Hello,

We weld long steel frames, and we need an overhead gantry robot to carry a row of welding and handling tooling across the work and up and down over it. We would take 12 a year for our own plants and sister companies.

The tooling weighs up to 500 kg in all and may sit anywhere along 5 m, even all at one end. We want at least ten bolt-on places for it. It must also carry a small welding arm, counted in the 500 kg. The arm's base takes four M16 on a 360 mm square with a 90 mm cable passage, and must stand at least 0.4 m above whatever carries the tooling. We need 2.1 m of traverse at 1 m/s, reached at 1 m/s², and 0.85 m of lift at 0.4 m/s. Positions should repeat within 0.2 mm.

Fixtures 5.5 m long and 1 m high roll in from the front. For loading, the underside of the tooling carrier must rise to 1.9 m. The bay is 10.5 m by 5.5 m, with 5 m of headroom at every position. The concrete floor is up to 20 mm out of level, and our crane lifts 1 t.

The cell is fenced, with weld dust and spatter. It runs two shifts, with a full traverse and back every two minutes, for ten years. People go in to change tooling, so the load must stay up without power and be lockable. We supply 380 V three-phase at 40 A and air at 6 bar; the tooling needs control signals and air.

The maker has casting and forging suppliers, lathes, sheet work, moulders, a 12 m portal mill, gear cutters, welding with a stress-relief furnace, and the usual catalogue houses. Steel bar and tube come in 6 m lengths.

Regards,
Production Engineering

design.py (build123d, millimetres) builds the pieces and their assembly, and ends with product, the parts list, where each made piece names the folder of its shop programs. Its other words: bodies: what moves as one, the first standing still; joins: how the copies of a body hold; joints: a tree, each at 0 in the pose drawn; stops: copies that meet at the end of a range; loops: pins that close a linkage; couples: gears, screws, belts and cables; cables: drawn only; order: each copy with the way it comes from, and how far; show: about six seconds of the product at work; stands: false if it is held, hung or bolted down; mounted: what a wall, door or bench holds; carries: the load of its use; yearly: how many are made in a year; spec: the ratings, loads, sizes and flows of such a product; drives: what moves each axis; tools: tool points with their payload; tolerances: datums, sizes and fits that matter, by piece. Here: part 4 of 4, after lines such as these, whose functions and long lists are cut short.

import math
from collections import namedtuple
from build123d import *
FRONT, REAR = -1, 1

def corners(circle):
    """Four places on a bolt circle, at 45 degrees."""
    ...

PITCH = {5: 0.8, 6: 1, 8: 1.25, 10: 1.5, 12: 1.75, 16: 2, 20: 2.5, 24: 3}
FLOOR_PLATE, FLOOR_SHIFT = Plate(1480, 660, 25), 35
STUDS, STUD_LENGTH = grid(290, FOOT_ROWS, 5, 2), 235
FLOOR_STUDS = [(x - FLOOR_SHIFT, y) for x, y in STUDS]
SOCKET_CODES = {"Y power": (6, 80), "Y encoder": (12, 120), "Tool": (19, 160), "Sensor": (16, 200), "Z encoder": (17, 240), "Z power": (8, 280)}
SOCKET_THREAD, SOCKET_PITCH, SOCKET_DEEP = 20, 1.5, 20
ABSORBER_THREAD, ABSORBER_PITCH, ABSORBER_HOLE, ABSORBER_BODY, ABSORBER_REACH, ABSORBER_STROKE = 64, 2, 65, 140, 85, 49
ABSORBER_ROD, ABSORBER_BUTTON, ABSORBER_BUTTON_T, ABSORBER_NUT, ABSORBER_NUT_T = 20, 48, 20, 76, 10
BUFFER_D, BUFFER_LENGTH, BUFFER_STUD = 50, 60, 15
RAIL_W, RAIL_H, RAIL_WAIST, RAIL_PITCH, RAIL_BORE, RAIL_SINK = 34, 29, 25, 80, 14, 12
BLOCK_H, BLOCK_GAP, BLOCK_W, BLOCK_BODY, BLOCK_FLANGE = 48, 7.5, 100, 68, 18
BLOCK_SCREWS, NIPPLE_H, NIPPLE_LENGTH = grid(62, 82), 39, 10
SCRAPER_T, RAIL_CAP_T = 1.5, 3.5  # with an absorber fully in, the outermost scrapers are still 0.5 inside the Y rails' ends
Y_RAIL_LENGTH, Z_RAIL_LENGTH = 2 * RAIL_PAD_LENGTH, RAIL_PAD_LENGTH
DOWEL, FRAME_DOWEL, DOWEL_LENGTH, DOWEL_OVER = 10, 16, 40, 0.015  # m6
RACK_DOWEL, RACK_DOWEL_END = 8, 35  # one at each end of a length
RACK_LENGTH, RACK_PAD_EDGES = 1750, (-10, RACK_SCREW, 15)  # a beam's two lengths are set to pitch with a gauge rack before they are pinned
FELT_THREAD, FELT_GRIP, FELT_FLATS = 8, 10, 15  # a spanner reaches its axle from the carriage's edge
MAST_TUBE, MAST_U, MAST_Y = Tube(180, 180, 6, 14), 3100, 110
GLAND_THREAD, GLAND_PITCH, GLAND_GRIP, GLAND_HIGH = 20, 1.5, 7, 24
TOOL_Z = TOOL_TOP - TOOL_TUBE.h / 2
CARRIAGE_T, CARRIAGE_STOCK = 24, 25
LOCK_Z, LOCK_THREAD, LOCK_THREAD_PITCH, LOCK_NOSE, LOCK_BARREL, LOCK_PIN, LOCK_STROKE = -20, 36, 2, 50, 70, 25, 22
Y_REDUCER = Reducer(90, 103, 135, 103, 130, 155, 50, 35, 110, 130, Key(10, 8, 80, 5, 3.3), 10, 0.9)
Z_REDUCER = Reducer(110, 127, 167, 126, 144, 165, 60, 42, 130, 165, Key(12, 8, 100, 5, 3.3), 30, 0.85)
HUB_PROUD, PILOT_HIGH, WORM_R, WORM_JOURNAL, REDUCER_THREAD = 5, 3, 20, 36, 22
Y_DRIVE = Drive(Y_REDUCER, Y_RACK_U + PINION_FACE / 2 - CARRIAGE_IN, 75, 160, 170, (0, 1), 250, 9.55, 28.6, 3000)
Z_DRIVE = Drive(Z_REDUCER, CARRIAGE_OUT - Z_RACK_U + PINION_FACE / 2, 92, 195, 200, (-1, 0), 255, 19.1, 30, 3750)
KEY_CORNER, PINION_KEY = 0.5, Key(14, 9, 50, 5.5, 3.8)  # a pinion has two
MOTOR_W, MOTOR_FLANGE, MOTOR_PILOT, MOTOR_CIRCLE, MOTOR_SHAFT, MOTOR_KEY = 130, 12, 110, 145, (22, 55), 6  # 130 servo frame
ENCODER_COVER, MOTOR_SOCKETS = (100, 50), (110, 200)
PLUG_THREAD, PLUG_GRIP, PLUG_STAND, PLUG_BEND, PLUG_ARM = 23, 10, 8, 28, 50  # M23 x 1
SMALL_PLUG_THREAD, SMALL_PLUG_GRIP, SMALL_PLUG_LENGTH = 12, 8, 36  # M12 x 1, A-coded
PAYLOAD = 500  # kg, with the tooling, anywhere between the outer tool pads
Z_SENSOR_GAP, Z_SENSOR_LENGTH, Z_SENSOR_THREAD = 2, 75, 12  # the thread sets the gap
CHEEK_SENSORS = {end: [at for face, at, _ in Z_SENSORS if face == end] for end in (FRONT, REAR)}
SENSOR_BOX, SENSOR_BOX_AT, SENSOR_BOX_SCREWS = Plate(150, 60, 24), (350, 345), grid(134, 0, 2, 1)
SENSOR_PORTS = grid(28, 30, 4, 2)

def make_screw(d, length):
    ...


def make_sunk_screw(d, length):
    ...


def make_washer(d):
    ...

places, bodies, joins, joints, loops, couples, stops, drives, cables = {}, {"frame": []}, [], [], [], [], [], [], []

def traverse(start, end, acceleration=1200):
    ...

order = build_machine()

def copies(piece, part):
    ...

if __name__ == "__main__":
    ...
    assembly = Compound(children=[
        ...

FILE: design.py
        *copies("Screw M5x45", make_screw(5, 45)),  # Screw M5x45
        *copies("Screw M6x12", make_screw(6, 12)),  # Screw M6x12
        *copies("Screw M6x16", make_screw(6, 16)),  # Screw M6x16
        *copies("Screw M6x30", make_screw(6, 30)),  # Screw M6x30
        *copies("Screw M6x40", make_screw(6, 40)),  # Screw M6x40
        *copies("Screw M6x45", make_screw(6, 45)),  # Screw M6x45
        *copies("Screw M6x50", make_screw(6, 50)),  # Screw M6x50
        *copies("Screw M8x25", make_screw(8, 25)),  # Screw M8x25
        *copies("Screw M8x30", make_screw(8, 30)),  # Screw M8x30
        *copies("Screw M8x40", make_screw(8, 40)),  # Screw M8x40
        *copies("Screw M10x25", make_screw(10, 25)),  # Screw M10x25
        *copies("Screw M10x40", make_screw(10, 40)),  # Screw M10x40
        *copies("Screw M10x80", make_screw(10, 80)),  # Screw M10x80
        *copies("Screw M10x100", make_screw(10, 100)),  # Screw M10x100
        *copies("Screw M12x35", make_screw(12, 35)),  # Screw M12x35
        *copies("Screw M12x45", make_screw(12, 45)),  # Screw M12x45
        *copies("Screw M16x35", make_screw(16, 35)),  # Screw M16x35
        *copies("Screw M16x40", make_screw(16, 40)),  # Screw M16x40
        *copies("Screw M16x45", make_screw(16, 45)),  # Screw M16x45
        *copies("Screw M16x70", make_screw(16, 70)),  # Screw M16x70
        *copies("Sunk screw M10x25", make_sunk_screw(10, 25)),  # Sunk screw M10x25
        *copies("Sunk screw M12x30", make_sunk_screw(12, 30)),  # Sunk screw M12x30
        *copies("Washer M6", make_washer(6)),  # Washer M6
        *copies("Washer M12", make_washer(12)),  # Washer M12
        *copies("Washer M16", make_washer(16)),  # Washer M16
        *copies("Washer M24", make_washer(24)),  # Washer M24
    ])


def made(finish, names, material="structural steel S355", **more):
    return {name: {"folder": name.lower().replace(" ", "_"), "material": material, "finish": finish, **more} for name in names.split(", ")}


def bought(name, material, finish, grams, **more):
    return {"bought": name, "material": material, "finish": finish, "grams": grams, **more}


def thread(male, d, start, end, pitch=None):
    return {"male": male, "d": d, "pitch": pitch or PITCH[d], "from": list(start), "to": list(end)}


def axis_pieces(size, drive, length, blocks, block_grams, reducer, case_material, case_finish, reducer_grams, motor, cover_finish, motor_grams):
    """What is bought for the Y or the Z axes."""
    box, guide = drive.reducer, f"profile rail and carriage 35, {length} long, {blocks}, steel scrapers {SCRAPER_T} thick"
    faces = [thread(False, 10, (x, y, k * box.depth / 2), (x, y, k * (box.depth / 2 - REDUCER_THREAD))) for x, y in corners(box.circle) for k in (-1, 1)]
    flange = [thread(False, 8, (box.centres + x, box.motor, z), (box.centres + x, box.motor - 18, z)) for x, z in corners(MOTOR_CIRCLE)]
    sockets = [thread(True, PLUG_THREAD, (MOTOR_W / 2 + PLUG_STAND, 0, z), (MOTOR_W / 2 + PLUG_STAND + PLUG_GRIP, 0, z), 1) for z in MOTOR_SOCKETS]
    return {
        f"{size} rail": bought(guide, "bearing steel", "ground steel", round(6.3 * length)),
        f"{size} block": bought(guide, "bearing steel", "ground steel", block_grams, threads=[thread(False, 10, (x, y, BLOCK_H), (x, y, BLOCK_H - BLOCK_FLANGE)) for x, y in BLOCK_SCREWS]),
        f"{size} reducer case": bought(reducer, case_material, case_finish, reducer_grams[0], threads=faces + flange),
        f"{size} reducer wheel": bought(reducer, "phosphor bronze", "bright steel", reducer_grams[1]),
        f"{size} reducer worm": bought(reducer, "case-hardening steel 16MnCr5", "ground steel", reducer_grams[2]),
        f"{size} motor": bought(motor, "aluminium", "#25252a paint", motor_grams[0], threads=sockets),
        f"{size} motor rotor": bought(motor, "steel", "bright steel", motor_grams[1]),
        f"{size} encoder cover": bought(motor, "aluminium", cover_finish, 300),
    }


WHITE, YELLOW, BROWN, MILD = "#e2e3e1 paint", "#d4ac1c paint", "#4f4238 paint", "mild steel S235"
STANDARDS = {"Screw": "ISO4762", "Sunk screw": "ISO10642", "Bolt": "ISO4017", "Nut": "ISO4032", "Washer": "ISO7089", "Dowel": "ISO2338"}
CHAIN, OILER = "cable chain 50 x 130, radius 150, 27 links, with end brackets", "felt oiling pinion module 3, 18 teeth, right hand, on its axle"
BEARING = "double-row angular contact ball bearing 3210-2RS, 50 x 90 x 30.2"
ABSORBER = "adjustable hydraulic shock absorber M64 x 2, stroke 49, 2040 J"
LOCK = "locking bolt 25 mm, M36 x 2, for 20 kN, sprung in, with rest position and position sensor 24 V"
LUBRICATOR = "electric oil lubricator 0.6 l, 24 V 12 W"
PLUG_NUT = [thread(False, PLUG_THREAD, (0, 0, 0), (0, 0, PLUG_GRIP + 1), 1)]
SOCKET_BODY = [thread(True, SOCKET_THREAD, (0, 0, 0), (0, 0, -SOCKET_DEEP), SOCKET_PITCH)]
SHOW_PITCHES = 14

product = {
    "name": "Four-column gantry robot with twin lifting masts",
    "yearly": 12,
    "pieces": {
        **made(WHITE, "Foot plate, Foot box, Foot cap, Foot brace, Foot gusset, Front column, Rear column, Column cap, Wide gusset, Slim gusset"),
        **made(WHITE, "Near beam, Far beam, Beam cap, Beam seat, Stop plate, Tie half, Knee brace, Joint flange, Joint pad"),
        **made(WHITE, "Carriage plate, Striker bar, Front plate, Chain post"),
        **made(WHITE, "Near mast tube, Far mast tube, Mast cap, Mast foot, Mast gusset, Long tooling tube, Short tooling tube, Tooling cap, Rung, Mast seat"),
        **made(WHITE, "Rail pad, Flat rail pad, Rack pad, Socket plate, Chain tray, Chain bracket, Sensor bracket, Limit flag, Mast flag", MILD),
        **made(YELLOW, "Pedestal foot, Pedestal tube, Pedestal top, Pedestal gusset, Manifold bar"),
        **made("#c4bb58 paint", "Tool pad", MILD),
        **made(BROWN, "Pedestal seat"),
        **made(BROWN, "Floor plate", MILD, threads=[thread(False, 24, (x, y, -FLOOR_PLATE.t / 2), (x, y, FLOOR_PLATE.t / 2)) for x, y in FLOOR_STUDS]),
        **made(WHITE, "Guide cheek", threads=[thread(False, Z_SENSOR_THREAD, (x, z, -CARRIAGE_T / 2), (x, z, CARRIAGE_T / 2), 1) for x, z in CHEEK_SENSORS[FRONT]]),
        **made(WHITE, "Back cheek", threads=[thread(False, Z_SENSOR_THREAD, (x, z, -CARRIAGE_STOCK / 2), (x, z, CARRIAGE_STOCK / 2), 1) for x, z in CHEEK_SENSORS[REAR]]),
        **made("zinc steel", "Head shim, Tie shim", MILD),
        **made("blackened steel", "Y reducer plate, Z reducer plate, Mesh adjuster, End washer", "steel C45"),
        **made(WHITE, "Y housing, Z housing", "steel C45"),
        **made("ground steel", "Y shaft, Z shaft", "alloy steel 42CrMo4"),
        **axis_pieces("Y", Y_DRIVE, Y_RAIL_LENGTH, "three long flanged carriages, 60.2 kN", 2100, "low-backlash servo worm reducer 090, 10:1, hollow shaft 35", "aluminium", "#b4b7bb paint", (7500, 4000, 1500),
                      "AC servo motor 130 frame, 380 V 3 kW 8 A, 9.55 N m, 3000 rpm, 24 V brake, absolute encoder, thermal protector", "#8c1c28 paint", (7700, 2500)),
        **axis_pieces("Z", Z_DRIVE, Z_RAIL_LENGTH, "two flanged carriages, 49.5 kN", 1600, "low-backlash servo worm reducer 110, 30:1, input to 4000 rpm, hollow shaft 42", "cast iron", "#33363f paint", (26000, 7000, 2000),
                      "AC servo motor 130 frame, 380 V 6 kW 14 A, 19.1 N m at 3000 rpm, 4000 rpm at most, 24 V brake 32 N m, absolute encoder, thermal protector", "#25252a paint", (12500, 4300)),
        "Shaft cover": bought("output shaft cover for worm reducer 090", "aluminium", "#b4b7bb paint", 350),
        "Rail cap": bought(f"brass cap for the screw holes of profile rail 35, {RAIL_BORE} x {RAIL_CAP_T}", "brass", "brass", 4.5),
        "Rack": bought(f"helical rack module 3, 29 x 29 x {RACK_LENGTH}, ends matched for butting, hardened and ground", "steel C45", "blackened steel", 10000),
        "Pinion": bought("helical pinion module 3, 24 teeth, left hand, bore 45 H6 with two keyways, case-hardened, teeth ground to quality 6", "case-hardening steel 16MnCr5", "ground steel", 1000),
        "Felt pinion": bought(OILER, "felt", "#b8a070 plastic", 20),
        **{f"{size} oiler axle": bought(OILER, "steel", "zinc steel", 80, threads=[thread(True, FELT_THREAD, (0, 0, 0), (0, 0, -FELT_GRIP))]) for size in "YZ"},
        "Absorber": bought(ABSORBER, "steel", "blackened steel", 2900, threads=[thread(True, ABSORBER_THREAD, (0, 0, 0), (0, 0, -ABSORBER_BODY), ABSORBER_PITCH)]),
        "Absorber rod": bought(ABSORBER, "hardened shaft steel", "chrome", 560),
        "Absorber nut": bought(f"slotted lock nut M{ABSORBER_THREAD} x {ABSORBER_PITCH}", "steel", "blackened steel", 100, threads=[thread(False, ABSORBER_THREAD, (0, 0, 0), (0, 0, ABSORBER_NUT_T), ABSORBER_PITCH)]),
        "Lock bolt": bought(LOCK, "alloy steel 42CrMo4", "blackened steel", 800, threads=[thread(True, LOCK_THREAD, (0, 0, 0), (0, 0, -LOCK_NOSE), LOCK_THREAD_PITCH)]),
        "Lock pin": bought(LOCK, "hardened shaft steel", "#c0281e paint", 500),
        "Buffer": bought("polyurethane buffer 50 x 60, 90 Shore A, with M10 stud", "polyurethane", "#c8bc50 plastic", 160, threads=[thread(True, 10, (0, 0, 0), (0, 0, -BUFFER_STUD))]),
        "Bearing inner ring": bought(BEARING, "bearing steel 100Cr6", "ground steel", 300),
        "Bearing outer ring": bought(BEARING, "bearing steel 100Cr6", "ground steel", 360),
        "Shim ring": bought("shim ring 70 x 90 x 0.3, steel, DIN 988", "steel", "bright steel", 6),
        "Circlip": bought("bore circlip DIN 472 90 x 3", "spring steel", "blackened steel", 38, flexible=True),
        **{f"Key {k.w}x{k.length}": bought(f"parallel key DIN6885 A {k.w} x {k.h} x {k.length}, steel C45", "steel C45", "bright steel", round(k.w * k.h * k.length * 0.0075))
           for k in (PINION_KEY, Y_REDUCER.key, Z_REDUCER.key)},
        **{f"Pull dowel {d}x40": bought(f"dowel pin with inside thread ISO 8735 {d} m6 x 40", "hardened shaft steel", "ground steel", grams) for d, grams in ((RACK_DOWEL, 14), (FRAME_DOWEL, 56))},
        "Chain outer link": bought(CHAIN, "PA6-GF30", "black plastic", 100),
        "Chain inner link": bought(CHAIN, "PA6-GF30", "black plastic", 100),
        "Chain end": bought(CHAIN, "steel", "blackened steel", 440),
        "Cable clamp": bought("split cable clamp with steel sleeves and seven rubber inserts, 4 to 14 mm", "PA6-GF30", "black plastic", 80),
        "Cable clip": bought("rubber-lined steel cable clip for a 10 mm lead, M5", "steel", "zinc steel", 6.5),
        "Cable gland": bought("brass cable gland M20 x 1.5, cable 7 to 13 mm, IP68", "brass", "nickel", 47, threads=[thread(True, GLAND_THREAD, (0, 0, 0), (0, 0, -GLAND_GRIP), GLAND_PITCH)]),
        "Y sensor": bought("inductive proximity sensor 40 x 40 x 118, 24 V 0.3 W, 15 mm", "PBT-GF30", "#8a8d8c plastic", 230),
        "Z sensor": bought("inductive proximity sensor M12 x 1, 24 V 0.3 W, 4 mm", "brass", "nickel", 35, threads=[thread(True, Z_SENSOR_THREAD, (0, 0, 0), (0, 0, Z_SENSOR_LENGTH), 1)]),
        "Sensor nut": {"bought": "ISO4035 M12x1", "finish": "nickel"},
        "Sensor box": bought("M12 distribution box, 8 ports, 24 V 2 A", "PBT-GF30", "#6a6d70 plastic", 260,
                             threads=[thread(False, SMALL_PLUG_THREAD, (x, y, SENSOR_BOX.t), (x, y, SENSOR_BOX.t - SMALL_PLUG_GRIP - 1), 1) for x, y in SENSOR_PORTS]),
        "Sensor plug": bought("moulded cable plug M12 A, 4 pins, keyed, 250 V, 4 A", "TPU", "black plastic", 15, threads=[thread(True, SMALL_PLUG_THREAD, (0, 0, 0), (0, 0, -SMALL_PLUG_GRIP), 1)]),
        "Power plug": bought("angled M23 power plug, 8 pins, keyed, 630 V, 30 A", "zinc", "black paint", 140, threads=PLUG_NUT),
        "Encoder plug": bought("angled M23 signal plug, 12 pins, keyed, 160 V, 7 A", "zinc", "black paint", 120, threads=PLUG_NUT),
        **{f"{kind} socket": bought(f"M23 panel socket, {pins} pins, keyed at {angle} degrees, {'630 V, 30 A' if 'power' in kind else '160 V, 7 A'}", "zinc", "nickel", 65, threads=SOCKET_BODY)
           for kind, (pins, angle) in SOCKET_CODES.items()},
        "Tool outlet": bought("M23 panel socket, 19 contacts, keyed at 160 degrees, earth contact on the shell, 160 V, 7 A", "zinc", "nickel", 65, threads=SOCKET_BODY),
        "Air coupling": bought("self-sealing bulkhead quick coupling DN 7.2, M20 x 1.5, push-in for 10 mm hose, 10 bar", "brass", "nickel", 110, threads=SOCKET_BODY),
        "Earth stud": {"bought": "ISO4762 M6x16", "finish": "zinc steel"},
        "Earth lug": bought("crimped ring terminal M6, 4 mm2, bent 90 degrees", "copper", "tin", 2),
        "Lock washer": bought("serrated lock washer DIN 6798 A 6.4", "spring steel", "zinc steel", 0.3),
        "Beam grommet": bought("rubber grommet for a 110 mm hole, 8 mm wall", "rubber", "black rubber", 40),
        "Lead grommet": bought("rubber grommet for a 30 mm hole, 24 mm wall", "rubber", "black rubber", 12),
        "Oil pump": bought(LUBRICATOR, "aluminium", "#6e4a22 paint", 1400),
        "Oil tank": bought(LUBRICATOR, "PC", "#d0a428 plastic", 600),
        "Y oil manifold": bought("metering oil manifold, 7 outlets", "brass", "brass", 520),
        "Z oil manifold": bought("metering oil manifold, 5 outlets", "brass", "brass", 400),
        "Anchor": bought("chemical anchor bolt M16 x 190 with washer and nut", "steel 8.8", "brass", 140),
        "Stud M24": {"bought": f"ROD M24x{STUD_LENGTH}", "finish": "blackened steel"},
        **{name: {"bought": f"{STANDARDS[kind]} {size}", "finish": "blackened steel"} for name in places for kind, _, size in [name.rpartition(" ")] if kind in STANDARDS},
    },
    "bodies": bodies,
    # Dowels (m6 in H7, with retaining compound) and keys (h9 in P9) are driven in; plain dowels and keys are drawn at their nominal size
    "joins": joins,
    "tolerances": {"together": [["Carriage plate", "Guide cheek"], ["Carriage plate", "Back cheek"]]},
    # The steel pinions run open, 2.7 m and more above the floor; the gantry works inside a fence, which is left out
    "joints": sorted(joints, key=lambda joint: joint["type"] != "slide"),
    "stops": stops,
    "loops": loops,
    "couples": couples,
    # A Y drive needs 1.5 kN for 1 m/s2. A Z drive carries 7.5 kN with the payload in the middle, and 9.7 kN with it on the outer pads.
    # From rest its worm passes only 53%: 9.7 kN then take 23 of the 30 N m that the motor is limited to, and 12.4 of the brake's 32
    "drives": drives,
    "carries": [{"on": ["Long tooling tube-1", "Long tooling tube-2"], "newtons": round(9.81 * PAYLOAD)}],
    "tools": [{"on": "Long tooling tube-1", "at": [0, MAST_Y, TOOL_Z], "payload_kg": PAYLOAD}],
    # Supply, from a control cabinet that is left out, to six sockets on each rear column, none of which takes another's plug:
    #   380 V three-phase, 22 kVA, 40 A: main switch, fuses and two safety contactors to four servo drives with braking resistors.
    #     Each drive guards its motor against overload, by its current and by the protector in the winding.
    #   24 V, 10 A, with a fuse for each branch: 2 A for each brake (it takes 1 A), 2 A for each side's sensors and lubricator (0.6 A), 4 A for the tooling.
    #   5 V from each drive: its encoder. Air for the tooling: 6 bar, from a service unit with a lockable dump valve.
    # A two-channel safety controller reads the stop buttons on cabinet and pendant, the fence's locking gate switch, the limit sensors and the lock bolts.
    #   It keeps the gate locked until the lift stands still at a lock hole.
    #   It latches a stop, lets the drives brake for 0.3 s at most, then sets their safe torque off and opens both contactors. A contact of each
    #   contactor lies in the brakes' 24 V, ahead of the drives' brake outputs, so the springs close the brakes whatever a drive does.
    #   By the encoders it holds Y to 0.5 m/s in the last 250 before each limit; from there Y stops in 55, with 50 ms of delay.
    # On each side, where every motor has its own socket, cable and plug:
    #   Y motor and brake: 3 kW drive (8 A, 24 A peak), socket 1, 4 x 1.5 + 2 x 1 mm2, 11 across
    #   Y encoder and protector: that drive's feedback input, socket 2, 4 x 2 x 0.25 mm2, 8 across
    #   Tooling, socket 3, to an outlet under the mast's foot, 10 across. Near side: 24 V, four PLC outputs for valves, four inputs for grip sensors
    #     and an earth core that bonds the lift, 12 x 0.75 mm2. Far side: the air hose
    #   Y home and two Y limits, Z home and two Z limits, lock bolt: seven inputs; lubricator: one PLC output. Socket 4, 12 x 0.5 mm2,
    #     9 across, to the sensor box, and from there a lead of 4 x 0.34 mm2 to each
    #   Z encoder and protector: the Z drive's feedback input, socket 5, 4 x 2 x 0.25 mm2, 8 across
    #   Z motor and brake: 6 kW drive (14 A, limited to 22 A), socket 6, 4 x 2.5 + 2 x 1 mm2, 14 across
    #   The earth cores of both power sockets go to the stud on the socket plate, and from there 4 mm2 to the carriage's earth screw.
    # The drives of both sides are geared to each other in the controller, and a fault in one stops all four.
    "cables": cables,
    "order": order,
    "show": [
        {"move": {"Z1": 700}, "seconds": 1.9},
        *traverse(0, SHOW_PITCHES),
        {"move": {"Z1": 0}, "seconds": 1.9},
        *traverse(SHOW_PITCHES, 0),
    ],
    "stands": False,
    "mounted": [f"{piece}-{k + 1}" for piece in ("Floor plate", "Anchor") for k in range(len(places[piece]))],
    "spec": {"grams": 5000000},
}
